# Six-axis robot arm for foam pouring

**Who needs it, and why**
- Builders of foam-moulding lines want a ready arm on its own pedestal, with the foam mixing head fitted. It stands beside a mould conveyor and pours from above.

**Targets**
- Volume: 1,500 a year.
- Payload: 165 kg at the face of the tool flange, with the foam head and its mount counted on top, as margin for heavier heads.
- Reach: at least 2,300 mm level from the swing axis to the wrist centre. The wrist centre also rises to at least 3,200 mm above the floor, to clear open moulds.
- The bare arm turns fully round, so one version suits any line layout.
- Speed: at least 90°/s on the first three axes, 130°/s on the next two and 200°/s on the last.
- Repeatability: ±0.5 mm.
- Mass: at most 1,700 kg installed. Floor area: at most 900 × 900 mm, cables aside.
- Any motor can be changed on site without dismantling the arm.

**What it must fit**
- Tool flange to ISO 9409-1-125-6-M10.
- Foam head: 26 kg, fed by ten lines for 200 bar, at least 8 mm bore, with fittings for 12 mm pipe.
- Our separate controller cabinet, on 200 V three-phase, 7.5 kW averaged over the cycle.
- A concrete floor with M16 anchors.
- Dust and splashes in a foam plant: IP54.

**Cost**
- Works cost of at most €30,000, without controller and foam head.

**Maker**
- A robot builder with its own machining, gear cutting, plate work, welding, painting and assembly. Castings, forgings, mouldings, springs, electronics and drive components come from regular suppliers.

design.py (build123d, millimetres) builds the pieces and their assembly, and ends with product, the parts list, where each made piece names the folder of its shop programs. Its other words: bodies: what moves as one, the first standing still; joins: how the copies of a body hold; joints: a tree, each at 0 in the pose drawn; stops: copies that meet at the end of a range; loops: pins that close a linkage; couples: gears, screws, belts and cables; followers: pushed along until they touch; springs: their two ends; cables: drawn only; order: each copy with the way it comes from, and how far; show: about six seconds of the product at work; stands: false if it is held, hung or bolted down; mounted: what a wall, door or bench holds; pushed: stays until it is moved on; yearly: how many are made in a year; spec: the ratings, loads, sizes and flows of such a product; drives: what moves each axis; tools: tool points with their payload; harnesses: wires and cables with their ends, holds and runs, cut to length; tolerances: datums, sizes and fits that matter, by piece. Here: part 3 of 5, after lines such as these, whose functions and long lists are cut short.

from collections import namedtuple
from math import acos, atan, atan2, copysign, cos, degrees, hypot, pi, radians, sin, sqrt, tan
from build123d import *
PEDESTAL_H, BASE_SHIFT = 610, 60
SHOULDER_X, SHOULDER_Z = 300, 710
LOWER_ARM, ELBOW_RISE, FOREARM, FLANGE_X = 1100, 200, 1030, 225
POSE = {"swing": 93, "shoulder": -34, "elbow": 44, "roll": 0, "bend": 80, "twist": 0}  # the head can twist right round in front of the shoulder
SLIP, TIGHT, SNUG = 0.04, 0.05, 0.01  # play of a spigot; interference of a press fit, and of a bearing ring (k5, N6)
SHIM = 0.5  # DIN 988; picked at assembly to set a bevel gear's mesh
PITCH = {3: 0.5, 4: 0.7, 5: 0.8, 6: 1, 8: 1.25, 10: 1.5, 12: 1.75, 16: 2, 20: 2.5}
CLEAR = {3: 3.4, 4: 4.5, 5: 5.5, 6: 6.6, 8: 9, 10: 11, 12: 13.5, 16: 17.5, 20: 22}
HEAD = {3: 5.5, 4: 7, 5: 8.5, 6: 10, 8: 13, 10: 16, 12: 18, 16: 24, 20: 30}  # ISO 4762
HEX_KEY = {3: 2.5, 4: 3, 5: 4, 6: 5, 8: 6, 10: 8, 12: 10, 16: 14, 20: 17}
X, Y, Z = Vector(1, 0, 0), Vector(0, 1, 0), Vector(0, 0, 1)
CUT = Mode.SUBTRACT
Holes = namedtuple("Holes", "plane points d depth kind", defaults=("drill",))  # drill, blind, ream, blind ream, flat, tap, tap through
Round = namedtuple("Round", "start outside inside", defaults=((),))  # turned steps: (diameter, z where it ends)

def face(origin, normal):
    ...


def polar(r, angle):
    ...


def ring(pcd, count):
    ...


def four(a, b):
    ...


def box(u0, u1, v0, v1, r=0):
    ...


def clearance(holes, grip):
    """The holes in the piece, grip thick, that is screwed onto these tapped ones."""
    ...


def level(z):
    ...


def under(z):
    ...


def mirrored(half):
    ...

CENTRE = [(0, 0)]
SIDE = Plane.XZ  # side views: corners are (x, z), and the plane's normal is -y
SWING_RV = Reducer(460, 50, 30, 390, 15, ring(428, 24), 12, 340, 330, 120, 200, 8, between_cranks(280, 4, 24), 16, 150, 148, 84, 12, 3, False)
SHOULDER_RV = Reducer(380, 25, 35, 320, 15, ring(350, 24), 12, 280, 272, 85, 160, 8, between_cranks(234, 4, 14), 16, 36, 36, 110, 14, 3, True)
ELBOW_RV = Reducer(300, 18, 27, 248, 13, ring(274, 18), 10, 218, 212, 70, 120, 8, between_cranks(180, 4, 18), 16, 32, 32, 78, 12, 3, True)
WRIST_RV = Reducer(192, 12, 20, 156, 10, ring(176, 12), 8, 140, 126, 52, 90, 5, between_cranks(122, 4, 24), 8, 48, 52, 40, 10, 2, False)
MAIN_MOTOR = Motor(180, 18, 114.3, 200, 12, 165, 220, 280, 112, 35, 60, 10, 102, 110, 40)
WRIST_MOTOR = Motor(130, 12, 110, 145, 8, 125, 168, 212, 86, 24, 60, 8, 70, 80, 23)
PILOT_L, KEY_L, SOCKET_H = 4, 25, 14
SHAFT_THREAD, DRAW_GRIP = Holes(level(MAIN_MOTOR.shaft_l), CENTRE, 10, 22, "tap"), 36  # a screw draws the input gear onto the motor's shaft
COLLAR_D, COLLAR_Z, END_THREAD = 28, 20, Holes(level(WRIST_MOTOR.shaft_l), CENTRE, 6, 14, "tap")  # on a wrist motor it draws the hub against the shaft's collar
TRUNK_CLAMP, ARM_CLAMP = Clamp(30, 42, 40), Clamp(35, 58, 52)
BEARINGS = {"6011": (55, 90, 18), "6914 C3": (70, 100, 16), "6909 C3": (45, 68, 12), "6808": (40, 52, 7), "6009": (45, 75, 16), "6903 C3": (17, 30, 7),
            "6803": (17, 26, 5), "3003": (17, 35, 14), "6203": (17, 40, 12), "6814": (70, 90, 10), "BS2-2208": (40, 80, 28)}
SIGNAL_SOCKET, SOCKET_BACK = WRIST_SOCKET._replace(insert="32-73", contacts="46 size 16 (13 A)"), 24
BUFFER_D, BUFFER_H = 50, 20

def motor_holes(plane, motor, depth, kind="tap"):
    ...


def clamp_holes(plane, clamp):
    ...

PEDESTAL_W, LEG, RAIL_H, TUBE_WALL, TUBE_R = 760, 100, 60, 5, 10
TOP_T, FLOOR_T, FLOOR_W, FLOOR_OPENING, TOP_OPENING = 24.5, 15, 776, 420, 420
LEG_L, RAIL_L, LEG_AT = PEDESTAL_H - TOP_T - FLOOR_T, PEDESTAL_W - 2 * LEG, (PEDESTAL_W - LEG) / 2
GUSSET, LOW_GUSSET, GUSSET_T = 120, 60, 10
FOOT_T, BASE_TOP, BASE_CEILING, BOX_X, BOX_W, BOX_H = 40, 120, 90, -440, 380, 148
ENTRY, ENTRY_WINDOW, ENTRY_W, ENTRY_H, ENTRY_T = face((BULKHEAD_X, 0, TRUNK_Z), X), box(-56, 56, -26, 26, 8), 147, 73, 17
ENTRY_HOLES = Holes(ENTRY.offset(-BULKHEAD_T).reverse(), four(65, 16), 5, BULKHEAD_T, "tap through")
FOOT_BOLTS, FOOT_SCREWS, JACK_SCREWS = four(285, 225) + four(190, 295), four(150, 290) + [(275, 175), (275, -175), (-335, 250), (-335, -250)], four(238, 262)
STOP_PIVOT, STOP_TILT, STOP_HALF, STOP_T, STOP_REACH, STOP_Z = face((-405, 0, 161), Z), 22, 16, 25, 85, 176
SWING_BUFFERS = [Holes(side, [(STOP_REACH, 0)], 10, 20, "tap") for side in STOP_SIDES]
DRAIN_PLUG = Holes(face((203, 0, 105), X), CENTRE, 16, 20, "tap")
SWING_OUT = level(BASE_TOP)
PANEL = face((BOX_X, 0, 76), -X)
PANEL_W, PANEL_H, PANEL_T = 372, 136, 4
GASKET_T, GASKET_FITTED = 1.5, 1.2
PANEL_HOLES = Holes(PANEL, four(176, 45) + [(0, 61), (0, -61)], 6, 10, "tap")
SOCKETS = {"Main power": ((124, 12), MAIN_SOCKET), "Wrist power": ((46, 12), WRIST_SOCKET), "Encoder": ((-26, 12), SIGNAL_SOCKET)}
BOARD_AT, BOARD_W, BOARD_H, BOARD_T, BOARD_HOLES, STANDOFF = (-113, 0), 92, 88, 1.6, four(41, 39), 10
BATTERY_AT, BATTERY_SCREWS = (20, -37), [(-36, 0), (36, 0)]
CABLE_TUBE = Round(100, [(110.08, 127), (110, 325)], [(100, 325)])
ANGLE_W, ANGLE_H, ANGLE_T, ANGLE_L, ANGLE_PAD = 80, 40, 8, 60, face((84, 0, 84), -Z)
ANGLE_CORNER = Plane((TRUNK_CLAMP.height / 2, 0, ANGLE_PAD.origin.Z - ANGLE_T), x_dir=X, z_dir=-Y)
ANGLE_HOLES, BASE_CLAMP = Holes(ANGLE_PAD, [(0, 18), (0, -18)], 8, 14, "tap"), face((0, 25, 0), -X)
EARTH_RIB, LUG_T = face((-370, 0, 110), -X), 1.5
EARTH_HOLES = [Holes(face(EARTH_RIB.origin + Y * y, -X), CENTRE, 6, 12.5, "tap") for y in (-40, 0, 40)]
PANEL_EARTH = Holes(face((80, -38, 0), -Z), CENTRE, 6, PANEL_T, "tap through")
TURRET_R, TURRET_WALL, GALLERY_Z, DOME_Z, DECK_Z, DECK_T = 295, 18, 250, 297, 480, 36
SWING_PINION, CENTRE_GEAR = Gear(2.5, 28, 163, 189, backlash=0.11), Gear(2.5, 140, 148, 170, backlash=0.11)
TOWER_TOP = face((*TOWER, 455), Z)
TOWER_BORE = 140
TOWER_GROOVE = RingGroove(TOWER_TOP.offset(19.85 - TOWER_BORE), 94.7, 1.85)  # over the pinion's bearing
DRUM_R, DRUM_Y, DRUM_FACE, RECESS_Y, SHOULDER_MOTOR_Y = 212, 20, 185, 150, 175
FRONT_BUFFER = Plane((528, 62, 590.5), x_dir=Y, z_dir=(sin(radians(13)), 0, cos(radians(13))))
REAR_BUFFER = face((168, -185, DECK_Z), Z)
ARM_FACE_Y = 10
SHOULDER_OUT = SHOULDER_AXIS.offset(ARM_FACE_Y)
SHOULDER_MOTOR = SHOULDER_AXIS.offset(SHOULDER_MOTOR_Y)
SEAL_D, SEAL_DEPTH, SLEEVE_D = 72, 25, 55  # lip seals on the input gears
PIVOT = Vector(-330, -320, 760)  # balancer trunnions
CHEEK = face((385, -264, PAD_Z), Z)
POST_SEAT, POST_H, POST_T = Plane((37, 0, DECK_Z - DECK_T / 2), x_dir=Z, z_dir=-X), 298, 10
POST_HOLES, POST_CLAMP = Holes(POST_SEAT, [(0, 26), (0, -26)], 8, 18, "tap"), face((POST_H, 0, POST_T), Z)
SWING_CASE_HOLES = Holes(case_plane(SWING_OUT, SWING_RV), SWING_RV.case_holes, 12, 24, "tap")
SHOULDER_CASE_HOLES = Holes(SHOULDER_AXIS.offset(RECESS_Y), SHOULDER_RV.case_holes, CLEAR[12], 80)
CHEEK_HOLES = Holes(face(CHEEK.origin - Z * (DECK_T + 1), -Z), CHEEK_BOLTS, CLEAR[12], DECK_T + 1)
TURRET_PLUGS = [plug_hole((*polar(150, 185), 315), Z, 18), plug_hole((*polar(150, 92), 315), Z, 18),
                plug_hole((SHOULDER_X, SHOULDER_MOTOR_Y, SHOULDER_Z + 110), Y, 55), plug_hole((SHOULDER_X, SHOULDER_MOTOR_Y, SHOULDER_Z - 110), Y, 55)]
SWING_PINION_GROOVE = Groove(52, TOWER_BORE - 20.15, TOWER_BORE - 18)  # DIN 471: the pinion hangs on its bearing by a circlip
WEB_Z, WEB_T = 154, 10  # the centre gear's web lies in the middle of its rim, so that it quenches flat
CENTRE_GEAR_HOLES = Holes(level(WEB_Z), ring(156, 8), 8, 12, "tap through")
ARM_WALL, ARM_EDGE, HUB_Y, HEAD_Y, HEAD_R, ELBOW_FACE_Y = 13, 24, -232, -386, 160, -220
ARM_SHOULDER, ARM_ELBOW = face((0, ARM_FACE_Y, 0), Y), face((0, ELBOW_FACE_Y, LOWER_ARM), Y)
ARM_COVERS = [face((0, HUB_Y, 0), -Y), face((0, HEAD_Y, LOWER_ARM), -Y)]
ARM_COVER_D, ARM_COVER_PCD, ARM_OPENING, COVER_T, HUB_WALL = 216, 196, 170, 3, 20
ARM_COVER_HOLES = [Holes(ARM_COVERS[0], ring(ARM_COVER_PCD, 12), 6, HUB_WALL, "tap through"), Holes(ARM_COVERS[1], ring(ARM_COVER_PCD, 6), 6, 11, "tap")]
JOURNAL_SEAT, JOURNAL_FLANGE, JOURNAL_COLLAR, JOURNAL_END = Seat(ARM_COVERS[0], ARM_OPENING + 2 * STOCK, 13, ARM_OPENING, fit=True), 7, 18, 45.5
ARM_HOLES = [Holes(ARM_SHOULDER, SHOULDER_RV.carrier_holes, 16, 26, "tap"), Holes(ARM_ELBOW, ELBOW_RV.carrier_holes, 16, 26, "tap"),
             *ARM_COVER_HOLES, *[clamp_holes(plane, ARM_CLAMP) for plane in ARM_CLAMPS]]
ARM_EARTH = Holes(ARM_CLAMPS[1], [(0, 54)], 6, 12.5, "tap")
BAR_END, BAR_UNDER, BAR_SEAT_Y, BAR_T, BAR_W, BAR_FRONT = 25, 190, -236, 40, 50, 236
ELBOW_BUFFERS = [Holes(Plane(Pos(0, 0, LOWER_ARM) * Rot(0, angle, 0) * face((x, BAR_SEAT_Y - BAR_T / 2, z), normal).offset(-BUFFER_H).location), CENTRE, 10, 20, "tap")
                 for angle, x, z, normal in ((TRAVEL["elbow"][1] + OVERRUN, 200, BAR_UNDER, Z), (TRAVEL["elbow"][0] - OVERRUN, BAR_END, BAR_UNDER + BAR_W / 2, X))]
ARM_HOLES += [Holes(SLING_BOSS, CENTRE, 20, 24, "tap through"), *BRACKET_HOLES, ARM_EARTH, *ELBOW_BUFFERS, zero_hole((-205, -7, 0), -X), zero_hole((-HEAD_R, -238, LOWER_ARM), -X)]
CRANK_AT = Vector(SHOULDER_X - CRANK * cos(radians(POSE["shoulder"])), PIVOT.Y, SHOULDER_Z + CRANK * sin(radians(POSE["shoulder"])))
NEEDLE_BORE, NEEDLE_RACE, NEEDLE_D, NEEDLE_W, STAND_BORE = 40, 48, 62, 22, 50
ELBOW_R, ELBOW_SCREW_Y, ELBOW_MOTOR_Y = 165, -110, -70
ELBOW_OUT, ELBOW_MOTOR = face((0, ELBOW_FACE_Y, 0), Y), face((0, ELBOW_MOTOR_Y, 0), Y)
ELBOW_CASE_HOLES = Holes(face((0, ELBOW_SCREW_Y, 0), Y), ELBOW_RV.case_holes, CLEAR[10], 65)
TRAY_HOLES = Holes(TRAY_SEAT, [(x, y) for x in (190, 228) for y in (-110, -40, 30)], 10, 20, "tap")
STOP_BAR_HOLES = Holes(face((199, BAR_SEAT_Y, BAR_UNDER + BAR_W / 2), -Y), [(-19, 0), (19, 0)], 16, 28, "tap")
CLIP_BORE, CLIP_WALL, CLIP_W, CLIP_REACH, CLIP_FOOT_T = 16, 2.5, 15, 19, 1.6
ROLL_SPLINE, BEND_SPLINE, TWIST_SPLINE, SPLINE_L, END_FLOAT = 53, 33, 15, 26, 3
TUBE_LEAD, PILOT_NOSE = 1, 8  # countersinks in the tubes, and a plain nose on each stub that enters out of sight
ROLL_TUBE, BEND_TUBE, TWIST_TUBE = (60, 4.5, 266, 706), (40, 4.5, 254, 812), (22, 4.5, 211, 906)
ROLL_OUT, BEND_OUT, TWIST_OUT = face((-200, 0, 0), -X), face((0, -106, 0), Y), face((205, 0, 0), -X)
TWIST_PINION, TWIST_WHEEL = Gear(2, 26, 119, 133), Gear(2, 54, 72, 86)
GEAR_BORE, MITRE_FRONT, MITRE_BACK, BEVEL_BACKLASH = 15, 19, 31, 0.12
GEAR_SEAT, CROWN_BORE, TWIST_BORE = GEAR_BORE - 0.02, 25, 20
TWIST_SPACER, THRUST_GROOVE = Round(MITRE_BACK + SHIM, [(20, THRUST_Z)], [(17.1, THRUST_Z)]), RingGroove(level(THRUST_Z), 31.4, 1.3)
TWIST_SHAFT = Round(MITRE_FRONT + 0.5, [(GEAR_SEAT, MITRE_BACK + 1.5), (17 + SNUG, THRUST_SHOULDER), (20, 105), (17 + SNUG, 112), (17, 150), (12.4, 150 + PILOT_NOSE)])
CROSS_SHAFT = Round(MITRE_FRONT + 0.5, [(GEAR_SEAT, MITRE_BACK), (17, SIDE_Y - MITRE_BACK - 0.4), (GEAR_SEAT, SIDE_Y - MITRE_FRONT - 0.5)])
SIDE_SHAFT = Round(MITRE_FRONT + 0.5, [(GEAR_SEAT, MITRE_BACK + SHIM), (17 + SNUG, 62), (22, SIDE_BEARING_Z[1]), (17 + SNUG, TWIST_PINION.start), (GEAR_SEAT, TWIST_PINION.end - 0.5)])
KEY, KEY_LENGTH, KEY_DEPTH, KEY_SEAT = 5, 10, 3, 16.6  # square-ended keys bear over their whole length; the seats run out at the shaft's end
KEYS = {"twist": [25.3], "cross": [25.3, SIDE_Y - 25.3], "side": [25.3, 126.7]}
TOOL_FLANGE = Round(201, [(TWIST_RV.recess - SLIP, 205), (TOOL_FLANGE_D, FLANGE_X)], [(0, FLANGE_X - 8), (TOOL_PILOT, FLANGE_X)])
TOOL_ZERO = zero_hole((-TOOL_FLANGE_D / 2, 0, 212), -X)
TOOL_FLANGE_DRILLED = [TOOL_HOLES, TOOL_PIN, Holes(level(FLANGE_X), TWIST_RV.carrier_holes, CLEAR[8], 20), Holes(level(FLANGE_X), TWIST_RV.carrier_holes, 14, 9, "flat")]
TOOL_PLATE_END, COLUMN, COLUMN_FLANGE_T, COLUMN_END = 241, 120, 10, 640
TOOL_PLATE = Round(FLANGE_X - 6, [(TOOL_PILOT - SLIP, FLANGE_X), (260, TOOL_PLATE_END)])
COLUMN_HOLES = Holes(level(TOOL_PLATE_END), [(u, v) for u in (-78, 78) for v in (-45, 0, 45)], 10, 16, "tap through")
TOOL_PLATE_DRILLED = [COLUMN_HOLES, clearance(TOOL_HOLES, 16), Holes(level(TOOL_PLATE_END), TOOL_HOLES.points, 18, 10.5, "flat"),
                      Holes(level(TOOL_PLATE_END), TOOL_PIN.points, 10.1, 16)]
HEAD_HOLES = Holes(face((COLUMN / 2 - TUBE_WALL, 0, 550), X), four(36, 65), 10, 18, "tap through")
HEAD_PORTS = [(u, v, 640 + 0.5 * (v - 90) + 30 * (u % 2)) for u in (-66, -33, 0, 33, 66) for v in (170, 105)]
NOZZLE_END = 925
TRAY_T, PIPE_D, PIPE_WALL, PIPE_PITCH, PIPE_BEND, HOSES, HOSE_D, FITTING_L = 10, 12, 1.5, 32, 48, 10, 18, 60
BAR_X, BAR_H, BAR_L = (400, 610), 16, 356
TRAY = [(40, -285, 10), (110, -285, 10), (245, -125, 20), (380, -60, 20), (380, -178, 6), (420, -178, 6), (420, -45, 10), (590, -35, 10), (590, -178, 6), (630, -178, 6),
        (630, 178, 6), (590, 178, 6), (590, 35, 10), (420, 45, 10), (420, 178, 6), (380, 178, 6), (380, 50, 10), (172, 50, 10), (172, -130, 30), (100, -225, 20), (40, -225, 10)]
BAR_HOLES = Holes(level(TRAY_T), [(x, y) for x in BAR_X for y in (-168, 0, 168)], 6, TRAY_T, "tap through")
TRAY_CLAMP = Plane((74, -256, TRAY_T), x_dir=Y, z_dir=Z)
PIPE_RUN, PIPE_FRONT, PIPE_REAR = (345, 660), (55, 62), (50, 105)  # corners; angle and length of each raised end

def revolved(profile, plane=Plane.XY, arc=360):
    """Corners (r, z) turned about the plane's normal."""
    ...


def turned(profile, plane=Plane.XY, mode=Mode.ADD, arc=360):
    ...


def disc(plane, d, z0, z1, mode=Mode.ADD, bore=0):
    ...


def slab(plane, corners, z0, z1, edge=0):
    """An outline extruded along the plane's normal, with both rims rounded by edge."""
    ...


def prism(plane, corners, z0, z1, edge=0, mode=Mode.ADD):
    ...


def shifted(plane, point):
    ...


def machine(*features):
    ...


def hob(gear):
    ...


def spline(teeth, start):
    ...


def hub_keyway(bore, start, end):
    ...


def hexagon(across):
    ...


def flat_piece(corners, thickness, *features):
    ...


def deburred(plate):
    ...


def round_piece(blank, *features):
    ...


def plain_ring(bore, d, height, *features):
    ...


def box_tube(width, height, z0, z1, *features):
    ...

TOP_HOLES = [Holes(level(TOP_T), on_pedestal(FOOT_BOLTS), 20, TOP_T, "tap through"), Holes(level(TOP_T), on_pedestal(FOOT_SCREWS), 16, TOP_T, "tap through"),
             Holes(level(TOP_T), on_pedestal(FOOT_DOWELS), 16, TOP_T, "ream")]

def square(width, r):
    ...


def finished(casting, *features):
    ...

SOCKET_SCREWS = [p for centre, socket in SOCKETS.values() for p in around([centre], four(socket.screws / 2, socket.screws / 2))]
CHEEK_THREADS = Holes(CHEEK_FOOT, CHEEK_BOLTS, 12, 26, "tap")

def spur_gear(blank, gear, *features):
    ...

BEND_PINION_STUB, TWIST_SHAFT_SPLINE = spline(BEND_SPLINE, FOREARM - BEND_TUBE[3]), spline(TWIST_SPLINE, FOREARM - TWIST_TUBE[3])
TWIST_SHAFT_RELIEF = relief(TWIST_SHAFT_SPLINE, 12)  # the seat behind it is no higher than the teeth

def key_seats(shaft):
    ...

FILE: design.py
def end_threads(blank):
    return [Holes(under(blank.start), CENTRE, 6, 12.5, "tap"), Holes(level(blank.outside[-1][1]), CENTRE, 6, 12.5, "tap")]


def make_twist_shaft():
    return spur_gear(TWIST_SHAFT, TWIST_SHAFT_SPLINE, TWIST_SHAFT_RELIEF, *key_seats("twist"), end_threads(TWIST_SHAFT)[0])


def make_twist_spacer():
    return round_piece(TWIST_SPACER)


def make_cross_shaft():
    return round_piece(CROSS_SHAFT, *key_seats("cross"), *end_threads(CROSS_SHAFT))


def make_side_shaft():
    return round_piece(SIDE_SHAFT, *key_seats("side"), *end_threads(SIDE_SHAFT))


def plain_blank(gear, bore=GEAR_BORE):
    return Round(gear.start, [(gear.module * (gear.teeth + 2), gear.end)], [(bore, gear.end)])


def make_twist_pinion():
    return spur_gear(plain_blank(TWIST_PINION), TWIST_PINION, hub_keyway(GEAR_BORE, TWIST_PINION.start, TWIST_PINION.end))


def make_twist_wheel():
    return spur_gear(plain_blank(TWIST_WHEEL, TWIST_BORE), TWIST_WHEEL, hub_keyway(TWIST_BORE, TWIST_WHEEL.start, TWIST_WHEEL.end))


def make_tool_flange():
    return round_piece(TOOL_FLANGE, *TOOL_FLANGE_DRILLED, TOOL_ZERO)


# ================================================================ tool and hose gear
def make_tool_plate():
    return round_piece(TOOL_PLATE, *TOOL_PLATE_DRILLED)


def make_column_flange():
    return flat_piece(box(-92, 92, -68, 68, 10), COLUMN_FLANGE_T, Holes(level(COLUMN_FLANGE_T), COLUMN_HOLES.points, CLEAR[10], COLUMN_FLANGE_T))


def make_tool_column():
    return box_tube(COLUMN, COLUMN, TOOL_PLATE_END + COLUMN_FLANGE_T, COLUMN_END, clearance(HEAD_HOLES, TUBE_WALL))


TRAY_THREADS = [BAR_HOLES, clamp_holes(TRAY_CLAMP, ARM_CLAMP)._replace(depth=TRAY_T, kind="tap through")]


def hose_tray_blank():
    return flat_piece(TRAY, TRAY_T, Holes(level(TRAY_T), TRAY_HOLES.points, CLEAR[10], TRAY_T))


def make_hose_tray():
    return finished(deburred(hose_tray_blank()), *TRAY_THREADS)


def pipe_end(x, way, angle, length):
    heading = Vector(way * cos(radians(angle)), 0, sin(radians(angle)))
    return Plane(X * x + heading * length, x_dir=Y, z_dir=heading)


PIPE_ENDS = [pipe_end(PIPE_RUN[0], -1, *PIPE_REAR), pipe_end(PIPE_RUN[1], 1, *PIPE_FRONT)]


def make_feed_pipe():
    with BuildPart() as part:
        with BuildLine():
            FilletPolyline(PIPE_ENDS[0].origin, X * PIPE_RUN[0], X * PIPE_RUN[1], PIPE_ENDS[1].origin, radius=PIPE_BEND)
        with BuildSketch(PIPE_ENDS[0]):
            Circle(PIPE_D / 2)
            Circle(PIPE_D / 2 - PIPE_WALL, mode=CUT)
        sweep()
    return part.part


# ================================================================ bought parts
def make_screw(m, length):
    r, head = m / 2, HEAD[m] / 2
    with BuildPart() as part:
        turned([(0, -length), (r - 0.5, -length), (r, 0.5 - length), (r, 0), (head, 0), (head, 0.9 * m), (head - 0.1 * m, m), (0, m)])
        prism(Plane.XY, hexagon(HEX_KEY[m]), 0.45 * m, m, mode=CUT)
    return part.part


def make_hex_bolt(m, length):
    with BuildPart() as part:
        disc(Plane.XY, m, -length, 0)
        prism(Plane.XY, hexagon(1.5 * m), 0, 0.625 * m)
    return part.part


def make_set_screw(m, length):
    with BuildPart() as part:
        disc(Plane.XY, m, -length, 0)
        prism(Plane.XY, hexagon(m / 2), -m / 2, 0, mode=CUT)
    return part.part


def make_dowel(d, length):
    return round_piece(Round(0, [(d, length)]))


def make_key():
    return slab(face((GEAR_BORE / 2, 0, 0), X), four(KEY / 2, KEY_LENGTH / 2), -KEY_DEPTH, KEY - KEY_DEPTH)


def make_bearing_ring(size, outer):
    """The rolling elements are drawn as a ridge on the inner ring."""
    bore, d, width = BEARINGS[size]
    gap, (r, c) = 0.04 * outer, (d / 2, -0.5) if outer else (bore / 2, 0.4)
    split, ridge = bore / 2 + 0.2 * (d - bore) + gap, bore / 2 + 0.34 * (d - bore) + gap
    return revolved([(r + c, width), (r, width - abs(c)), (r, abs(c)), (r + c, 0), (split, 0), (split, width / 4 - gap), (ridge, width / 4 - gap),
                     (ridge, 0.75 * width + gap), (split, 0.75 * width + gap), (split, width)])


def make_needle_bearing():
    """Outer ring, needles and seal are drawn as one"""
    return round_piece(Round(0, [(NEEDLE_D, NEEDLE_W)], [(NEEDLE_RACE + SLIP, NEEDLE_W)]))


def make_needle_race():
    return round_piece(Round(0, [(NEEDLE_RACE, NEEDLE_W)], [(NEEDLE_BORE, NEEDLE_W)]))


def make_circlip(groove, width, thickness):
    """Its width counts outward from the groove's floor on a shaft, and is negative in a bore."""
    r, size, eye = groove.d / 2, *((5.5, 2.5) if thickness > 1.2 else (4, 2))
    lugs = [polar(r + copysign(size / 2 + 0.3, width), angle) for angle in (0, 334)]
    with BuildPart() as part:
        turned(box(*sorted((r, r + width)), -thickness, 0), arc=334)
        for lug in lugs:
            disc(shifted(Plane.XY, lug), size, -thickness, 0)
        machine(Holes(Plane.XY, lugs, eye, thickness))
    return part.part


def make_shoulder_screw():
    with BuildPart() as part:
        turned([(0, -27), (8, -27), (8, 0), (9.98, 0), (9.98, 30), (15, 30), (15, 43), (14, 44), (0, 44)])
        prism(Plane.XY, hexagon(10), 36, 44, mode=CUT)
    return part.part


def make_grease_nipple():
    with BuildPart() as part:
        turned([(0, -6), (4, -6), (4, 4), (2.4, 6), (2.4, 8), (3.25, 9.5), (2.2, 11.5), (0, 11.5)])
        prism(Plane.XY, hexagon(9), 0, 3)
    return part.part


def make_edge_grommet():
    r = CABLE_TUBE.inside[0][0] / 2
    return revolved([(r - 4, -14, 3), (r, -14), (r, 0), (r + 5, 0), (r + 5, 5, 2), (r - 4, 5, 5)])


def make_entry_frame():
    """Its two halves, the slit grommet and the gasket are drawn as one"""
    with BuildPart() as part:
        prism(Plane.XY, box(-ENTRY_W / 2, ENTRY_W / 2, -ENTRY_H / 2, ENTRY_H / 2, 5), 0, ENTRY_T)
        machine(Holes(level(ENTRY_T), CENTRE, TRUNK_CLAMP.bore, ENTRY_T), Holes(level(ENTRY_T), ENTRY_HOLES.points, CLEAR[5], ENTRY_T))
    return part.part


def make_lip_seal(bore, d, width):
    r0, r1 = bore / 2, d / 2
    return revolved([(r1, 0), (r1, width), (r0 + 1.5, width), (r0, 2), (r0, 1), (r0 + 2, 1), (r0 + 3, width - 2), (r1 - 2, width - 2), (r1 - 2, 0)])


def make_o_ring(bore, cord):
    with BuildPart() as part:
        Torus((bore + cord) / 2, cord / 2)
    return part.part


def o_rings(rv):
    """Bore, the face it seals on and the way into its groove: under the case, and under the carrier, outside any through holes."""
    return [(rv.spigot + 2 * rv.cord - 2, rv.lip + rv.flange_t, -1), (rv.carrier - 14 if rv.through else rv.recess + 6, 0, 1)]


def o_ring_groove(rv, bore, z, way):
    disc(Plane.XY, bore + 2.35 * rv.cord, z, z + way * 0.78 * rv.cord, CUT, bore - 0.35 * rv.cord)


def case_holes(rv):
    plane = level(rv.lip + rv.flange_t)
    return Holes(plane, rv.case_holes, rv.case_m if rv.through else CLEAR[rv.case_m], rv.flange_t)


def carrier_holes(rv):
    return Holes(under(0), rv.carrier_holes, CLEAR[rv.carrier_m], rv.height) if rv.through else Holes(under(0), rv.carrier_holes, rv.carrier_m, 1.75 * rv.carrier_m)


def reducer_split(rv, gap):
    """Where carrier and case meet: the output seal, a main bearing, the pin ring, the other main bearing."""
    step, third = rv.lip + 6, (rv.height - rv.lip - 6) / 3
    r0, r1 = rv.carrier / 2 + gap, rv.core / 2 + gap
    return [(r0, step + gap), (r1, step + gap), (r1, step + third - gap), (r1 + 4, step + third - gap),
            (r1 + 4, step + 2 * third + gap), (r1, step + 2 * third + gap), (r1, rv.height)]


def make_reducer_case(rv):
    seat, spigot = rv.lip + rv.flange_t, (rv.spigot - SLIP) / 2
    with BuildPart() as part:
        turned([(rv.carrier / 2 + 0.04, 4), *reducer_split(rv, 0.04), (spigot - 6, rv.height), (spigot - 6, seat + rv.spigot_l), (spigot, seat + rv.spigot_l),
                (spigot, seat), (rv.flange / 2, seat), (rv.flange / 2, rv.lip), (spigot, rv.lip), (spigot, 4)])
        o_ring_groove(rv, *o_rings(rv)[0])
        machine(case_holes(rv))
    return part.part


def make_reducer_carrier(rv):
    with BuildPart() as part:
        turned([(rv.bore / 2, rv.recess_l), (rv.recess / 2, rv.recess_l), (rv.recess / 2, 0), (rv.carrier / 2, 0), *reducer_split(rv, 0), (rv.bore / 2, rv.height)])
        o_ring_groove(rv, *o_rings(rv)[1])
        machine(carrier_holes(rv))
        if rv.through:
            machine(Holes(level(rv.height), rv.carrier_holes, HEAD[rv.carrier_m] + 2, rv.carrier_m + 1, "flat"))
        else:
            disc(level(rv.height), rv.bore + 12, -12.05, -3.95, CUT)
        low, high, crank = rv.height + 2, rv.height + 2 + rv.gear_t, rv.planet / 6
        for k in range(3):
            turned([(0, rv.height - 1), (crank, rv.height - 1), (crank, low), (rv.planet / 2, low), (rv.planet / 2, high), (2 * crank, high),
                    (2 * crank, high - 2), (crank, high - 2), (crank, high), (0, high)], face((*polar((rv.pinion + rv.planet) / 2 + 0.1, 120 * k), 0), Z))
    return part.part


def input_pinion(rv):
    """Corners of an input gear up to the top of its pinion: it rides on the motor's shaft, or on a bearing in the carrier."""
    r, top = rv.bore / 2 - 0.04, rv.height
    race = [] if rv.through else [(r, top - 12), (r + 6, top - 12), (r + 6, top - 4), (r, top - 4)]
    return [(r, top - 16), *race, (r, top + 1), (rv.pinion / 2, top + 1), (rv.pinion / 2, top + rv.gear_t + 4)]


def make_swing_input():
    rv, z = SWING_RV, WEB_Z
    with BuildPart() as part:
        turned([(58, rv.height - 16), *input_pinion(rv), (72, z - 18), (72, z - 12), (90, z - 12), (90, z), (62 - SLIP / 2, z), (62 - SLIP / 2, z + 8), (58, z + 8)])
        machine(CENTRE_GEAR_HOLES)
    return part.part


def make_main_input(rv, motor_z):
    top, floor = motor_z - 10, motor_z - MAIN_MOTOR.shaft_l
    with BuildPart() as part:
        turned([(0, rv.height - 16), *input_pinion(rv), (SLEEVE_D / 2, rv.height + rv.gear_t + 4), (SLEEVE_D / 2, top), (0, top)])
        disc(Plane.XY, MAIN_MOTOR.shaft, floor, top, CUT)
        machine(hub_keyway(MAIN_MOTOR.shaft, floor, top), Holes(level(floor), CENTRE, CLEAR[10], DRAW_GRIP))
    return part.part


def make_roll_input():
    """The hollow input runs on sealed bearings in the carrier, so its bore is dry; its ground collar carries the forearm's lip seal."""
    stub = spline(ROLL_SPLINE, FOREARM + ROLL_OUT.origin.X - ROLL_TUBE[3])
    with BuildPart() as part:
        turned([(21, WRIST_RV.height - 16), *input_pinion(WRIST_RV), (30, 66), (30, 109), (29, 112), (25, 112), (25, stub.start), (27.5, stub.start), (27.5, stub.end),
                (25.2, stub.end), (23, stub.end + PILOT_NOSE), (21, stub.end + PILOT_NOSE)])
        hob(stub)
    return part.part


def input_thread(end):
    return Holes(level(end), CENTRE, 6, 12.5, "tap")


def make_keyed_input(rv, bore, shoulder, end):
    """The stub has a square-ended key, DIN 6885 B, over its whole length."""
    rim, r, keyway = input_pinion(rv)[:-1] + [(rv.pinion / 2, shoulder)], bore / 2 - 0.01, hub_keyway(bore, shoulder, end)
    with BuildPart() as part:
        turned([(0, rv.height - 16), *rim, (r, shoulder), (r, end), (0, end)])
        prism(Plane.XY, box(r - 3, keyway.to - 0.3, -keyway.width / 2, keyway.width / 2), shoulder, end)
        machine(input_thread(end))
    return part.part


def motor_section(motor, inset):
    """A square with its corners cut back for the flange screws."""
    half = motor.square / 2 - inset
    short = sqrt(2) * (motor.pcd / 2 - HEAD[motor.m] / 2 - 2 - inset) - half
    return [(*c, 5) for u, v in four(1, 1) for c in [(u * half, v * short), (u * short, v * half)][::u * v]]


def motor_sockets(motor):
    """The mouths of the power and the encoder socket."""
    return face((motor.square / 2 + SOCKET_H, 0, 30 - motor.stator), X), face((motor.cap / 2 + SOCKET_H, 0, -(motor.brake + motor.length) / 2), X)


def make_motor_stator(motor):
    with BuildPart() as part:
        prism(Plane.XY, square(motor.square, 14), -motor.flange_t, 0)
        prism(Plane.XY, motor_section(motor, 3), -motor.stator, -motor.flange_t)
        prism(Plane.XY, motor_section(motor, 0), -motor.stator, 60 - motor.stator)
        disc(Plane.XY, motor.pilot - SLIP, 0, PILOT_L)
        prism(motor_sockets(motor)[0], square(motor.plug + 16, 4), -SOCKET_H - 2, 4 - SOCKET_H)
        disc(motor_sockets(motor)[0], motor.plug + 3, -SOCKET_H, 0)
        disc(Plane.XY, motor.rotor + 2, -motor.stator + 10, -20, CUT)
        disc(Plane.XY, motor.shaft + 0.08, -motor.stator, PILOT_L, CUT)
        disc(Plane.XY, 2 * motor.shaft + 0.08, -16, -2, CUT)
        machine(Holes(level(0), ring(motor.pcd, 4), CLEAR[motor.m], motor.flange_t))
    return part.part


def make_motor_rotor(motor):
    r, drum, front, rear = motor.shaft / 2, motor.rotor / 2, -26, -26 - motor.rotor_l
    plate = -(motor.stator + motor.brake) / 2
    with BuildPart() as part:
        turned([(0, motor.shaft_l), (r - 1, motor.shaft_l), (r, motor.shaft_l - 1), (r, front), (drum, front), (drum, rear), (r, rear), (r, plate + 3),
                (drum, plate + 3), (drum, plate - 3), (6, plate - 3), (6, -motor.brake - 20), (24, -motor.brake - 20), (24, -motor.brake - 22), (0, -motor.brake - 22)])
        prism(face((r, 0, motor.shaft_l - 5), X), box(-motor.key / 2, motor.key / 2, -KEY_L, 0, motor.key / 2 - 0.1), -3, 3)
        if motor is WRIST_MOTOR:
            disc(Plane.XY, COLLAR_D, PILOT_L + 1, COLLAR_Z)
        machine(SHAFT_THREAD if motor is MAIN_MOTOR else END_THREAD)
    return part.part


def make_motor_bearing(motor):
    return revolved(box(motor.shaft / 2 + 0.04, motor.shaft, -15.95, -2.05))


def make_motor_brake(motor):
    plate = -(motor.stator + motor.brake) / 2
    with BuildPart() as part:
        prism(Plane.XY, motor_section(motor, 2), -motor.brake, -motor.stator)
        chamfer(part.edges().group_by(Axis.Z)[0], 3)
        for p in ring(0.72 * motor.pcd, 4):  # heads of the tie bolts
            disc(shifted(under(-motor.brake), p), HEAD[5], 0, 5)
            prism(shifted(under(-motor.brake), p), hexagon(HEX_KEY[5]), 2, 5, mode=CUT)
        disc(Plane.XY, motor.shaft + 4, -motor.brake, -motor.stator, CUT)
        disc(Plane.XY, motor.rotor + 4, plate - 3.3, plate + 3.3, CUT)
    return part.part


def make_motor_encoder(motor):
    r, z = motor.cap / 2, -motor.brake
    with BuildPart() as part:
        turned([(8, z), (r, z), (r - 2, -motor.length, 8), (0, -motor.length), (0, z - 26), (r - 8, z - 26), (r - 8, z - 16), (8, z - 16)])
        disc(motor_sockets(motor)[1], 20, -SOCKET_H - 5, 0)
    return part.part


def make_buffer():
    return revolved([(0, -16), (5, -16), (5, 0), (BUFFER_D / 2, 0), (BUFFER_D / 2 - 2, BUFFER_H, 3), (0, BUFFER_H)])


def make_cable_clamp(clamp):
    with BuildPart() as part:
        prism(Plane.XY, box(-15, 15, -clamp.span / 2 - 9, clamp.span / 2 + 9, 4), 0, clamp.height)
        disc(face((0, 0, clamp.height / 2), X), clamp.bore, -20, 20, CUT)
        machine(clearance(clamp_holes(Plane.XY, clamp), clamp.height))
    return part.part


def make_cable_clip():
    """Band and rubber liner are drawn as one"""
    loop = face((CLIP_REACH, 0, CLIP_BORE / 2 + CLIP_WALL), Y)
    with BuildPart() as part:
        prism(Plane.XY, mirrored([(CLIP_REACH, CLIP_W / 2 - 1, 0), (-7, CLIP_W / 2 - 1, 5)]), 0, CLIP_FOOT_T)
        disc(loop, CLIP_BORE + 2 * CLIP_WALL - 0.2, -CLIP_W / 2, CLIP_W / 2, bore=CLIP_BORE)
        machine(Holes(level(CLIP_FOOT_T), CENTRE, CLEAR[6], CLIP_FOOT_T))
    return part.part


PIPE_LANES = [(k - (HOSES - 1) / 2) * PIPE_PITCH for k in range(HOSES)]


def make_pipe_clamp():
    with BuildPart() as part:
        prism(Plane.XY, box(-15, 15, -BAR_L / 2, BAR_L / 2, 3), 0, BAR_H)
        machine(Holes(face((15, 0, BAR_H), X), [(y, 0) for y in PIPE_LANES], PIPE_D, 30),
                Holes(level(BAR_H), [(0, y) for _, y in BAR_HOLES.points[:3]], CLEAR[6], BAR_H))
    return part.part


def make_hose_fitting():
    with BuildPart() as part:
        prism(Plane.XY, hexagon(22), -14, 14)
        turned([(0, 14), (8, 14), (8, 20), (11.5, 20), (11.5, FITTING_L), (0, FITTING_L)])
        disc(Plane.XY, PIPE_D, -14, 0, CUT)
        disc(Plane.XY, PIPE_D - 2 * PIPE_WALL, 0, FITTING_L, CUT)
    return part.part


def socket_threads(socket):
    return Holes(level(-PANEL_T), four(socket.screws / 2, socket.screws / 2), 4, 5, "tap through")


def make_panel_socket(socket):
    with BuildPart() as part:
        prism(level(-PANEL_T), square(socket.flange, 5), -5, 0)
        disc(Plane.XY, socket.thread, -PANEL_T, 24)
        disc(Plane.XY, socket.body, -SOCKET_BACK, -PANEL_T)
        machine(socket_threads(socket))
    return part.part


def make_floor_plug(socket):
    r = socket.thread / 2
    return revolved([(r, 11), (r + 3.6, 11), (r + 3.6, 40, 2), (r - 1.4, 42), (r - 1.4, 78), (r - 8.4, 92), (r - 8.4, 104), (0, 104), (0, 24), (r, 24)])


def make_standoff():
    with BuildPart() as part:
        prism(Plane.XY, hexagon(5.5), 0, STANDOFF)
        disc(Plane.XY, 3, -PANEL_T, 0)
        disc(Plane.XY, 3, STANDOFF - 7, STANDOFF, CUT)
    return part.part


def make_battery():
    with BuildPart() as part:
        prism(Plane.XY, box(-42, 42, -10, 10, 3), 0, 4)
        prism(Plane.XY, box(-29, 29, -10, 10, 3), 4, 38)
        machine(Holes(level(4), BATTERY_SCREWS, CLEAR[4], 4))
    return part.part


def make_mixing_head():
    """Mounting plate, clean-out cylinder, mixing block and nozzle."""
    wall = COLUMN / 2 - TUBE_WALL
    with BuildPart() as part:
        prism(Plane.XY, box(wall - 24, wall, -48, 48), 470, 660)
        prism(Plane.XY, box(-32, 34, -46, 20, 10), 540, 760)
        prism(Plane.XY, box(-48, 48, -66, 60, 6), 755, 862, 3)
        turned([(8, 862), (26, 862), (26, 885), (16, 890), (16, NOZZLE_END), (8, NOZZLE_END)])
        for s in (1, -1):
            prism(face((0, 15, 815), s * X), hexagon(36), 48, 78)
        machine(HEAD_HOLES)
    return part.part


def make_head_cylinder():
    """The control piston's cylinder, with the port block and its ten stand pipes."""
    with BuildPart() as part:
        prism(face((0, 0, 815), Y), square(84, 10), 60, 192, 4)
        prism(Plane.XY, box(-82, 82, 88, 186, 8), 738, 776, 3)
        for u, v, z in HEAD_PORTS:
            disc(face((u, v, 0), Z), PIPE_D, z, 740, bore=PIPE_D - 2 * PIPE_WALL)
    return part.part


# ================================================================ where everything sits
BASE = Pos(0, BASE_SHIFT, PEDESTAL_H) * Rot(0, 0, 90)
TURRET = BASE * Rot(0, 0, POSE["swing"])
LOWER = TURRET * Pos(SHOULDER_X, 0, SHOULDER_Z) * Rot(0, POSE["shoulder"], 0)
UPPER = LOWER * Pos(0, 0, LOWER_ARM) * Rot(0, POSE["elbow"], 0)
WRIST = UPPER * Pos(FOREARM, 0, ELBOW_RISE) * Rot(POSE["roll"], 0, 0)
HAND = WRIST * Rot(0, POSE["bend"], 0)
TOOL = HAND * face((0, 0, 0), X).location * Rot(0, 0, POSE["twist"])
BALANCER = TURRET * Plane(PIVOT, x_dir=Y.cross(CRANK_AT - PIVOT), z_dir=CRANK_AT - PIVOT).location
FLIP = Rot(180, 0, 0)

# The aluminium castings come from the foundry in the T6 state.
IRON, ALLOY, STEEL, GEAR_STEEL, SHAFT_STEEL = "ductile iron", "aluminium A356", "mild steel S235", "case-hardening steel 16MnCr5", "alloy steel 42CrMo4"
GREY, DARK_GREY, WHITE, BLACK, BARE, ZINC = "#a9aeab paint", "#69726f paint", "#ecebd8 paint", "#1b1b1f paint", "steel", "zinc steel"
PIECES, BODIES, PLACES, MAKERS, JOINS = {}, {"base": []}, {}, {}, []


def at(frame, plane):
    return frame * plane.location


def point(frame, x=0, y=0, z=0):
    return [round(v, 3) for v in (frame * Pos(x, y, z)).position]


def way(frame, direction=Z):
    return [round(v, 6) for v in (frame * Pos(Vector(direction).normalized())).position - frame.position]


def every(*names):
    return [f"{name}-{k + 1}" for name in names for k in range(len(PLACES[name]))]


def fit(name, body, places, maker, facts):
    """Enters copies of a piece in the parts list, and gives their names."""
    places, before = places if isinstance(places, list) else [places], len(PLACES.get(name, []))
    PIECES[name], MAKERS[name] = facts, maker
    PLACES.setdefault(name, []).extend(places)
    BODIES.setdefault(body, []).extend(every(name)[before:])
    return every(name)[before:]


def made(name, body, places, material, finish, threads=(), **facts):
    folder = name.lower().replace(" ", "_")
    facts |= {"threads": female(*threads)} if threads else {}
    return fit(name, body, places, globals()["make_" + folder], {"folder": folder, "material": material, "finish": finish, **facts})


def bought(name, body, places, maker, sold_as, **facts):
    return fit(name, body, places, maker, {"bought": sold_as, **facts})


def female(*patterns):
    return [{"male": False, "d": h.d, "pitch": PITCH[h.d], "from": point(h.plane.location, *p), "to": point(h.plane.location, *p, -h.depth)}
            for h in patterns for p in h.points]

def stud(m, length):
    return [{"male": True, "d": m, "pitch": PITCH[m], "from": [0, 0, 0], "to": [0, 0, -length]}]


def over(frame, holes, lift):
    return [at(frame, holes.plane) * Pos(*p, lift) for p in holes.points]


def screws(name, body, frame, holes, grip, length, finish="blackened steel"):
    """Cap screws in a pattern of tapped holes, their heads grip above it. Those in the joints are of grade 12.9."""
    return bought(name, body, over(frame, holes, grip), lambda: make_screw(holes.d, length), f"ISO4762 M{holes.d}x{length}", finish=finish)


def join(kind, copies, host):
    # Dowels (m6), keys (P9), seals and small inner rings (k5) are drawn at their nominal size; their fit gives the interference
    JOINS.extend([copy, host, kind] for copy in copies)
    return copies


def dowels(name, body, frame, holes, sunk, length, host):
    join("press", bought(name, body, over(frame, holes, -sunk), lambda: make_dowel(holes.d, length), f"ISO8734 {holes.d}x{length}", material="steel", finish=BARE), host)


def washers(name, body, frame, holes, grip):
    """Hardened washers under heads that would sink into aluminium. Gives the grip with them."""
    bore, d, thickness = {10: (10.5, 20, 2), 12: (13, 24, 2.5)}[holes.d]
    bought(name, body, over(frame, holes, grip), lambda: plain_ring(bore, d, thickness), f"ISO7089 M{holes.d}", finish=ZINC)
    return grip + thickness


def shim(name, body, place, bore, d, thickness=SHIM):
    return bought(name, body, place, lambda: plain_ring(bore + 0.1, d - 0.2, thickness), f"shim ring DIN 988 {bore} x {d} x {thickness}", material="steel", finish=BARE)


def circlip(name, body, place, groove, size, width, thickness):
    sold_as = f"{'external circlip DIN 471' if width > 0 else 'internal circlip DIN 472'} {size} x {thickness}"
    bought(name, body, place, lambda: make_circlip(groove, width, thickness), sold_as, material="spring steel", finish="blackened steel", flexible=True)


def bearing(name, size, place, shaft, housing, kind="sealed ball bearing"):
    """shaft and housing: a body, and the copy that the ring is pressed on, or None where it is a push fit."""
    bore, d, width = BEARINGS[size]
    rings = []
    for ring_name, outer, (body, host) in (("inner ring", False, shaft), ("outer ring", True, housing)):
        copy = bought(f"{name} {ring_name}", body, place, lambda outer=outer: make_bearing_ring(size, outer), f"{kind} {size}, {bore} x {d} x {width}",
                      material="steel", finish=BARE, grams=round((d * d - bore * bore) * width * (0.003 if outer else 0.0012)))
        rings += join("press", copy, host) if host else copy
    return rings


def buffers(body, places):
    return bought("Buffer", body, places, make_buffer, "polyurethane stop buffer 50 x 20 with M10 stud", material="TPU", finish="#b9b79a rubber", grams=90, threads=stud(10, 16))


def grease_nipple(body, frame, hole):
    place = at(frame, hole.plane)
    return put(bought("Grease nipple", body, place, make_grease_nipple, "grease nipple DIN 71412 A M8", material="steel", finish=ZINC, threads=stud(8, 6)), place, Z, 15)


def lip_seal(name, body, place, sizes, host):
    return join("press", bought(name, body, place, lambda: make_lip_seal(*sizes), "radial shaft seal DIN 3760 {} x {} x {}".format(*sizes),
                                material="rubber FKM", finish="#6b3a2e rubber"), host)


def grease_plugs(body, frame, holes):
    return bought("Grease plug, thread sealant", body, [at(frame, h.plane) for h in holes], lambda: make_set_screw(10, 10), "ISO4026 M10x10", finish="zinc steel")


def earth_screw(name, body, frame, hole, length):
    """The wire's lug lies on the metal, under a toothed washer."""
    washer = bought("Toothed washer", body, over(frame, hole, LUG_T), lambda: plain_ring(6.4, 11, 0.7), "serrated lock washer DIN 6798 A 6.4", material="spring steel", finish=ZINC)
    return put_each(washer + screws(name, body, frame, hole, LUG_T + 0.7, length, ZINC), 90)


def cable_clamp(name, body, frame, plane, clamp, thread=9):
    """Gives the clamp, its screws, and the hold that it makes for the harness."""
    block = bought(name, body, at(frame, plane), lambda: make_cable_clamp(clamp), f"block clamp DIN 3015, bore {clamp.bore}", material="PA6", finish="black plastic")
    fixing = screws(name + " screw, thread lock", body, frame, clamp_holes(plane, clamp), clamp.height, 5 * round((clamp.height + thread) / 5))
    return block, fixing, at(frame, plane), {"by": block[0], "at": point(at(frame, plane), z=clamp.height / 2), "along": way(at(frame, plane), X)}


def reducer(axis, rv, place, bodies, input_maker, ratio, rated, kg, input_place=None, input_threads=()):
    """bodies and kg: those of the case, the carrier and the input gear. Gives the steps that put the unit and its two O-rings."""
    sold_as, parts = f"cycloidal reducer {rv.flange} mm, {ratio}:1, {rated} N m, with main bearings and output seal", []
    for body, mass, (part, spot, maker, threads, finish) in zip(bodies, kg, (
            ("case", place, lambda: make_reducer_case(rv), [case_holes(rv)] * rv.through, DARK_GREY if axis in ("Swing", "Roll") else GREY),
            ("carrier", place, lambda: make_reducer_carrier(rv), [carrier_holes(rv)] * (not rv.through), BARE),
            ("input gear", input_place or place, input_maker, input_threads, BARE))):
        parts += bought(f"{axis} reducer {part}", body, spot, maker, sold_as, material="steel", finish=finish, grams=round(1000 * mass), threads=female(*threads))
    rings = [bought(f"{axis} {part} O-ring", body, place * Pos(0, 0, z + into * 0.39 * rv.cord), lambda bore=bore: make_o_ring(bore, rv.cord),
                    f"ORING {bore}x{rv.cord}", material="rubber NBR") for part, body, (bore, z, into) in zip(("case", "carrier"), bodies, o_rings(rv))]
    return [{"put": parts[:2] if rv.through else parts}, put(rings[0], place, Z, 150), put(rings[1], place, -Z, 20)]


MOTOR_NAMES = {MAIN_MOTOR: ("Main motor", "AC servo motor 200 V 5.5 kW, 35 N m, 4000 rpm, 32 N m for 2 s at 3015 rpm, with 24 V brake 50 N m and absolute encoder", 27),
               WRIST_MOTOR: ("Wrist motor", "AC servo motor 200 V 1.8 kW, 11.5 N m, 4000 rpm, with shaft oil seal, 24 V brake 15 N m and absolute encoder", 10)}
MOTORS = {}


def servo(axis, motor, place, body, spin=Pos()):
    name, sold_as, kg = MOTOR_NAMES[motor]
    parts, main = [], motor is MAIN_MOTOR
    for part, owner, spot, maker, share, finish in (
            ("stator", body, place, make_motor_stator, 0.56, BLACK), ("rotor", axis + " rotor", place * spin, make_motor_rotor, 0.25, BARE),
            ("ball cage", body, place, make_motor_bearing, 0.01, BARE), ("brake", body, place, make_motor_brake, 0.15, BLACK),
            ("encoder", body, place, make_motor_encoder, 0.03, "#3a3a40 paint")):
        parts += bought(f"{name} {part}", owner, spot, lambda maker=maker: maker(motor), sold_as, material="steel", finish=finish, grams=round(1000 * kg * share),
                        threads=female(SHAFT_THREAD if main else END_THREAD) * (part == "rotor"))
    fixing = screws(name + " screw", body, place * FLIP, motor_holes(Plane.XY, motor, 0), motor.flange_t, 40 if main else 25, ZINC)
    MOTORS[axis] = {"parts": parts, "place": place, "size": motor, "steps": [put(parts, place, -Z, 90), put(fixing, place, -Z, 60)]}


def geared_motor(axis):
    """The input gear is screwed onto the motor, and goes into the reducer with it."""
    motor, name = MOTORS[axis], axis + " motor"
    screw = screws("Input gear screw, thread lock", axis + " rotor", motor["place"], SHAFT_THREAD, DRAW_GRIP, 55)
    return [group(name, put(motor["parts"]), put(axis.capitalize() + " reducer input gear", motor["place"]), put(screw, motor["place"], Z, 70)),
            put("@" + name, motor["place"], -Z, 120), motor["steps"][1]]


def meshed(driver, teeth, place, own_teeth):
    """The turn about its own axis that brings a gear at this place into mesh with its driver."""
    a, b = Plane(driver), Plane(place)
    toward = [degrees(atan2(v.Y, v.X)) for v in (a.to_local_coords(b.origin + b.z_dir), b.to_local_coords(a.origin + a.z_dir))]
    sense = -1 if a.z_dir.dot(b.z_dir) < -0.5 else 1
    return Rot(0, 0, toward[1] + (180 + sense * toward[0] * teeth) / own_teeth)


WIDE_WASHER, HUB_WASHER = ("Retaining washer", 18, 1.6, "wide washer DIN 9021 M6"), ("Hub washer", 30, 1.5, "fender washer 6.4 x 30 x 1.5")


def end_screw(body, place, kind=WIDE_WASHER):
    """The washer and screw that hold a gear on its shaft, or a bearing in its bore; z points away from it."""
    name, d, thickness, sold_as = kind
    washer = bought(name, body, place, lambda: plain_ring(6.4, d, thickness), sold_as, material="steel", finish="zinc steel")
    screw = screws("Retaining screw, thread lock", body, place, input_thread(0), thickness, 12)
    return [put(washer, place, Z, 14), put(screw, place, Z, 14)]


def keys(body, place, shaft, host):
    return join("press", bought("Key", body, [place * Pos(0, 0, z) for z in KEYS[shaft]], make_key, "parallel key DIN 6885 B 5x5x10", material="steel", finish=BARE), host)


def put(copies, frame=None, direction=Z, travel=60):
    copies = copies if isinstance(copies, list) else [copies] if copies[0] == "@" else every(copies)
    return {"put": copies, "from": way(frame, direction), "travel": travel} if frame else {"put": copies}


def put_each(copies, travel=30):
    """Each comes in along its own axis."""
    return [put([copy], PLACES[name][int(number) - 1], Z, travel) for copy in copies for name, number in [copy.rsplit("-", 1)]]


def put_round(name, centre, lift):
    """Screws that are brought in sideways, toward the axis of centre."""
    return [{"put": [copy], "path": [[lift * v for v in way(place)], [400 * v for v in way(centre, tuple((centre.inverse() * place).position)[:2])]]}
            for copy, place in zip(every(name), PLACES[name])]


def group(name, *steps):
    return {"group": name, "steps": list(steps)}


# ---------------------------------------------------------------- pedestal
WORLD, SIDES = Pos(), [Rot(0, 0, 90 * k) for k in range(4)]
RAIL_LOW, RAIL_HIGH = FLOOR_T + RAIL_H / 2, PEDESTAL_H - TOP_T - RAIL_H / 2
made("Floor plate", "base", WORLD, STEEL, WHITE)
join("weld", made("Leg", "base", [side * Pos(-LEG_AT, -LEG_AT, FLOOR_T) for side in SIDES], STEEL, WHITE), "Floor plate-1")
made("Rail", "base", [at(side, face((-LEG_AT, 0, z), Y)) for z in (RAIL_LOW, RAIL_HIGH) for side in SIDES], STEEL, WHITE)
made("Top plate", "base", Pos(0, 0, PEDESTAL_H - TOP_T), STEEL, WHITE)
join("weld", every("Leg") + every("Rail")[4:], "Top plate-1")
join("weld", every("Rail")[:4], "Floor plate-1")
JOINS += [[rail, f"Leg-{(k - j) % 4 + 1}", "weld"] for k, rail in enumerate(every("Rail")) for j in (0, 1)]
for gusset, corner_z, up, first_rail in (("Low gusset", RAIL_LOW + RAIL_H / 2, 1, 1), ("Gusset", RAIL_HIGH - RAIL_H / 2, -1, 5)):
    corners = [at(side, Plane((-LEG_AT - 28, -s * RAIL_L / 2, corner_z), x_dir=s * Y, z_dir=s * up * X).offset(-GUSSET_T / 2)) for side in SIDES for s in (1, -1)]
    for k, copy in enumerate(made(gusset, "base", corners, STEEL, WHITE)):
        JOINS += [[copy, f"Rail-{k // 2 + first_rail}", "weld"], [copy, f"Leg-{(k // 2 - k % 2) % 4 + 1}", "weld"]]
PEDESTAL_STEPS = [put("Floor plate"), put("Leg", WORLD), *[put(every("Rail")[k:4:2], WORLD, Z, 600) for k in (0, 1)], put("Low gusset", WORLD, Z, 550),
                  put("Gusset", WORLD, Z, 200), *[put(every("Rail")[k::2], WORLD, Z, 80) for k in (4, 5)], put("Top plate", WORLD)]

# ---------------------------------------------------------------- base and swing axis
made("Base", "base", BASE, IRON, DARK_GREY)
join("press", made("Cable tube", "base", BASE, STEEL, "blackened steel"), "Base-1")
TOP = PLACES["Top plate"][0]
screws("Foot bolt", "base", TOP, TOP_HOLES[0], FOOT_T, 60)
screws("Foot screw", "base", TOP, TOP_HOLES[1], FOOT_T, 60)
bought("Jack screw", "base", [BASE * Pos(*p, 80) for p in JACK_SCREWS], lambda: make_hex_bolt(16, 80), "ISO4017 M16x80", finish="blackened steel")
dowels("Foot dowel", "base", TOP, TOP_HOLES[2], 19, 70, "Top plate-1")
BASE_EARTHED = [step for hole in EARTH_HOLES for step in earth_screw("Earth screw", "base", BASE, hole, 12)]
bought("Cable entry frame", "base", at(BASE, ENTRY), make_entry_frame, f"split cable entry frame {ENTRY_W} x {ENTRY_H}, IP54, with gasket and slit grommet for {TRUNK_CLAMP.bore} mm",
       material="PA6", finish="black plastic")
screws("Entry frame screw, thread sealant", "base", BASE, ENTRY_HOLES._replace(plane=ENTRY), ENTRY_T, 25, ZINC)
made("Trunk bracket", "base", at(BASE, ANGLE_CORNER), STEEL, BLACK)
screws("Trunk bracket screw, thread lock", "base", BASE, ANGLE_HOLES, ANGLE_T, 20, ZINC)
join("press", bought("Edge grommet", "base", BASE * Pos(0, 0, CABLE_TUBE.outside[-1][1]), make_edge_grommet, "open edge grommet for a 100 bore",
                     material="rubber NBR", finish="black rubber"), "Cable tube-1")
bought("Drain plug, thread sealant", "base", at(BASE, DRAIN_PLUG.plane), lambda: make_set_screw(16, 16), "ISO4026 M16x16", finish=ZINC)
STOP_AXIS = at(BASE, STOP_PIVOT)
bought("Stop lever washer", "base", STOP_AXIS, lambda: plain_ring(21, 37, 3), "ISO7089 M20", finish=ZINC)
made("Stop lever", "stop lever", STOP_AXIS * Pos(0, 0, 3), "structural steel S355", GREY)
shim("Stop lever shim", "base", STOP_AXIS * Pos(0, 0, 3.3 + STOP_T), 20, 28, 1.7)
bought("Stop lever screw, thread lock", "base", STOP_AXIS, make_shoulder_screw, "shoulder screw ISO 7379 20 x 30, M16", material="steel", finish="blackened steel", threads=stud(16, 27))
BASE_BUFFERS = buffers("base", [over(BASE, holes, 0)[0] for holes in SWING_BUFFERS])
PLATE_AT = at(BASE, PANEL.offset(GASKET_FITTED))
OUTSIDE, INSIDE = PLATE_AT * Pos(0, 0, PANEL_T), PLATE_AT * FLIP
made("Panel gasket", "base", at(BASE, PANEL), "rubber NBR", "black rubber")
made("Connector plate", "base", PLATE_AT, STEEL, "yellow zinc steel")
PANEL_EARTHED = earth_screw("Panel earth screw", "base", PLATE_AT, PANEL_EARTH, 8)
screws("Panel screw", "base", BASE, PANEL_HOLES, PANEL_T + GASKET_FITTED, 12)
for socket_name, (socket_at, receptacle) in SOCKETS.items():
    coupling_thread = {"d": receptacle.thread, "pitch": receptacle.pitch, "from": [0, 0, 24], "to": [0, 0, 11]}  # 2-18 UNS, 2 1/2-16 UN
    bought(socket_name + " socket", "base", OUTSIDE * Pos(*socket_at), lambda socket=receptacle: make_panel_socket(socket),
           f"circular box receptacle MIL-DTL-5015, rear mounting, with flange seal, insert {receptacle.insert}, 500 V, contacts {receptacle.contacts}",
           material="aluminium", finish="aluminium", grams=round(receptacle.thread ** 2 / 21), threads=[coupling_thread | {"male": True}, *female(socket_threads(receptacle))])
    bought(socket_name + " plug", "base", OUTSIDE * Pos(*socket_at), lambda socket=receptacle: make_floor_plug(socket),
           f"circular plug MIL-DTL-5015, insert {receptacle.insert}, with threaded coupling ring",
           material="aluminium", finish="aluminium", grams=round(receptacle.thread ** 2 / 10), threads=[coupling_thread | {"male": False}])
screws("Socket screw", "base", OUTSIDE, Holes(level(-PANEL_T), SOCKET_SCREWS, 4, 0), PANEL_T, 10, ZINC)
BOARD = INSIDE * Pos(BOARD_AT[0], -BOARD_AT[1], STANDOFF)
bought("Standoff", "base", [BOARD * Pos(*p, -STANDOFF) for p in BOARD_HOLES], make_standoff, "hexagon spacer M3 x 10, male and female", material="brass", finish="brass",
       threads=stud(3, PANEL_T) + female(Holes(level(STANDOFF), CENTRE, 3, 7)))
made("Encoder board", "base", BOARD, "FR4", "green")
screws("Board screw", "base", BOARD, Holes(Plane.XY, BOARD_HOLES, 3, 0), BOARD_T, 6)
BATTERY = INSIDE * Pos(BATTERY_AT[0], -BATTERY_AT[1])
bought("Encoder battery", "base", BATTERY, make_battery, "lithium thionyl chloride backup battery 3.6 V 5 Ah, fused, with leads", material="ABS", finish="black plastic", grams=60)
screws("Battery screw", "base", BATTERY, Holes(Plane.XY, BATTERY_SCREWS, 4, 0), 4, 8)

SWING, SWING_RATIO = at(BASE, SWING_OUT), 37
SWING_GEAR, TOWER_AXIS = at(TURRET, SWING_OUT), at(TURRET, TOWER_TOP) * FLIP
SWING_UNIT = reducer("Swing", SWING_RV, SWING, ("turret", "base", "swing input"), make_swing_input, SWING_RATIO, 4400, (33, 64, 2.5), SWING_GEAR, [CENTRE_GEAR_HOLES])
PLACES["Swing reducer case"] = [SWING_GEAR]
made("Centre gear", "swing input", SWING_GEAR, GEAR_STEEL, BARE)
screws("Centre gear screw, thread lock", "swing input", SWING_GEAR, CENTRE_GEAR_HOLES, WEB_T, 20)
screws("Swing carrier screw", "base", SWING, carrier_holes(SWING_RV), BASE_TOP - BASE_CEILING, 55)
made("Turret", "turret", TURRET, IRON, GREY)
screws("Swing case screw", "turret", TURRET, SWING_CASE_HOLES, SWING_RV.flange_t, 50)
lip_seal("Cable tube seal", "turret", TURRET * Pos(0, 0, DOME_Z), (110, 130, 12), "Turret-1")
SWING_SPIN = meshed(SWING_GEAR, CENTRE_GEAR.teeth, TOWER_AXIS, SWING_PINION.teeth)
made("Swing pinion", "swing rotor", TOWER_AXIS * SWING_SPIN, GEAR_STEEL, BARE)
PINION_BEARING = bearing("Swing pinion bearing", "6011", TOWER_AXIS * Pos(0, 0, TOWER_BORE - 18), ("swing rotor", "Swing pinion-1"), ("turret", None))
circlip("Swing pinion circlip", "swing rotor", TOWER_AXIS * Pos(0, 0, SWING_PINION_GROOVE.end), SWING_PINION_GROOVE, 55, 5, 2)
bought("Swing bearing circlip", "turret", at(TURRET, TOWER_GROOVE.plane.offset(-0.15)), lambda: make_circlip(TOWER_GROOVE, -5.3, 1.7), "internal spiral retaining ring 90 x 1.7",
       material="spring steel", finish="blackened steel", flexible=True)
lip_seal("Swing pinion seal", "turret", TOWER_AXIS * Pos(0, 0, 40) * FLIP, (50, 90, 10), "Turret-1")
servo("swing", MAIN_MOTOR, TOWER_AXIS, "turret", SWING_SPIN)
TURRET_PLUGGED = grease_plugs("turret", TURRET, TURRET_PLUGS)
TURRET_BUFFERS = buffers("turret", [at(TURRET, FRONT_BUFFER), at(TURRET, REAR_BUFFER)])
made("Cable post", "turret", at(TURRET, POST_SEAT), STEEL, BLACK)
screws("Cable post screw, thread lock", "turret", TURRET, POST_HOLES, POST_T, 25)
made("Turret cheek", "turret", at(at(TURRET, CHEEK), SIDE), STEEL, GREY)
screws("Turret cheek screw", "turret", PLACES["Turret cheek"][0], CHEEK_THREADS, CHEEK_HOLES.depth, 60)

# ---------------------------------------------------------------- shoulder and elbow
SHOULDER, ELBOW, MAIN_RATIO = at(LOWER, ARM_SHOULDER), at(LOWER, ARM_ELBOW), 201
made("Lower arm", "lower arm", LOWER, IRON, GREY)
SHOULDER_DRIVE, ELBOW_DRIVE = at(TURRET, SHOULDER_MOTOR) * Rot(0, 0, 180) * FLIP, at(UPPER, ELBOW_MOTOR) * Rot(0, 0, 90) * FLIP
SHOULDER_GAP, ELBOW_GAP = SHOULDER_MOTOR_Y - ARM_FACE_Y, ELBOW_MOTOR_Y - ELBOW_FACE_Y
SHOULDER_UNIT = reducer("Shoulder", SHOULDER_RV, SHOULDER, ("turret", "lower arm", "shoulder rotor"), lambda: make_main_input(SHOULDER_RV, SHOULDER_GAP),
                        MAIN_RATIO, 5600, (22, 43, 0.9), SHOULDER_DRIVE * Pos(0, 0, SHOULDER_GAP) * FLIP)
ELBOW_UNIT = reducer("Elbow", ELBOW_RV, ELBOW, ("upper arm", "lower arm", "elbow rotor"), lambda: make_main_input(ELBOW_RV, ELBOW_GAP),
                     MAIN_RATIO, 3700, (13, 24, 0.8), ELBOW_DRIVE * Pos(0, 0, ELBOW_GAP) * FLIP)
PLACES["Shoulder reducer case"], PLACES["Elbow reducer case"] = [at(TURRET, SHOULDER_OUT)], [at(UPPER, ELBOW_OUT)]
screws("Shoulder carrier screw", "lower arm", LOWER, ARM_HOLES[0], SHOULDER_RV.height - 17, 90)
screws("Elbow carrier screw", "lower arm", LOWER, ARM_HOLES[1], ELBOW_RV.height - 17, 75)
screws("Shoulder case screw", "turret", at(TURRET, SHOULDER_OUT), case_holes(SHOULDER_RV), SHOULDER_CASE_HOLES.depth, 100, ZINC)
ELBOW_CASE = ("upper arm", at(UPPER, ELBOW_OUT), case_holes(ELBOW_RV))
screws("Elbow case screw", *ELBOW_CASE, washers("Elbow case washer", *ELBOW_CASE, ELBOW_CASE_HOLES.depth), 90)
made("Elbow housing", "upper arm", UPPER, ALLOY, GREY)
made("Stop bar", "upper arm", at(UPPER, Plane((0, BAR_SEAT_Y - BAR_T / 2, BAR_UNDER + BAR_W / 2), x_dir=-Z, z_dir=X)), STEEL, GREY)
screws("Stop bar screw, thread lock", "upper arm", UPPER, STOP_BAR_HOLES, BAR_T, 65)
ARM_BUFFERS = buffers("lower arm", [over(LOWER, holes, 0)[0] for holes in ELBOW_BUFFERS])
ARM_EARTHED = earth_screw("Earth screw", "lower arm", LOWER, ARM_EARTH, 12)
SHOULDER_SEAL = lip_seal("Input seal", "turret", at(TURRET, SHOULDER_MOTOR.offset(-SEAL_DEPTH)), (SLEEVE_D, SEAL_D, 8), "Turret-1")
ELBOW_SEAL = lip_seal("Input seal", "upper arm", at(UPPER, ELBOW_MOTOR.offset(-SEAL_DEPTH)), (SLEEVE_D, SEAL_D, 8), "Elbow housing-1")
servo("shoulder", MAIN_MOTOR, SHOULDER_DRIVE, "turret")
servo("elbow", MAIN_MOTOR, ELBOW_DRIVE, "upper arm")
made("Arm cover", "lower arm", at(LOWER, ARM_COVERS[1]), STEEL, GREY)
screws("Arm cover screw", "lower arm", LOWER, ARM_COVER_HOLES[1], COVER_T, 12)
JOURNAL_AXIS = at(LOWER, JOURNAL_SEAT.plane)
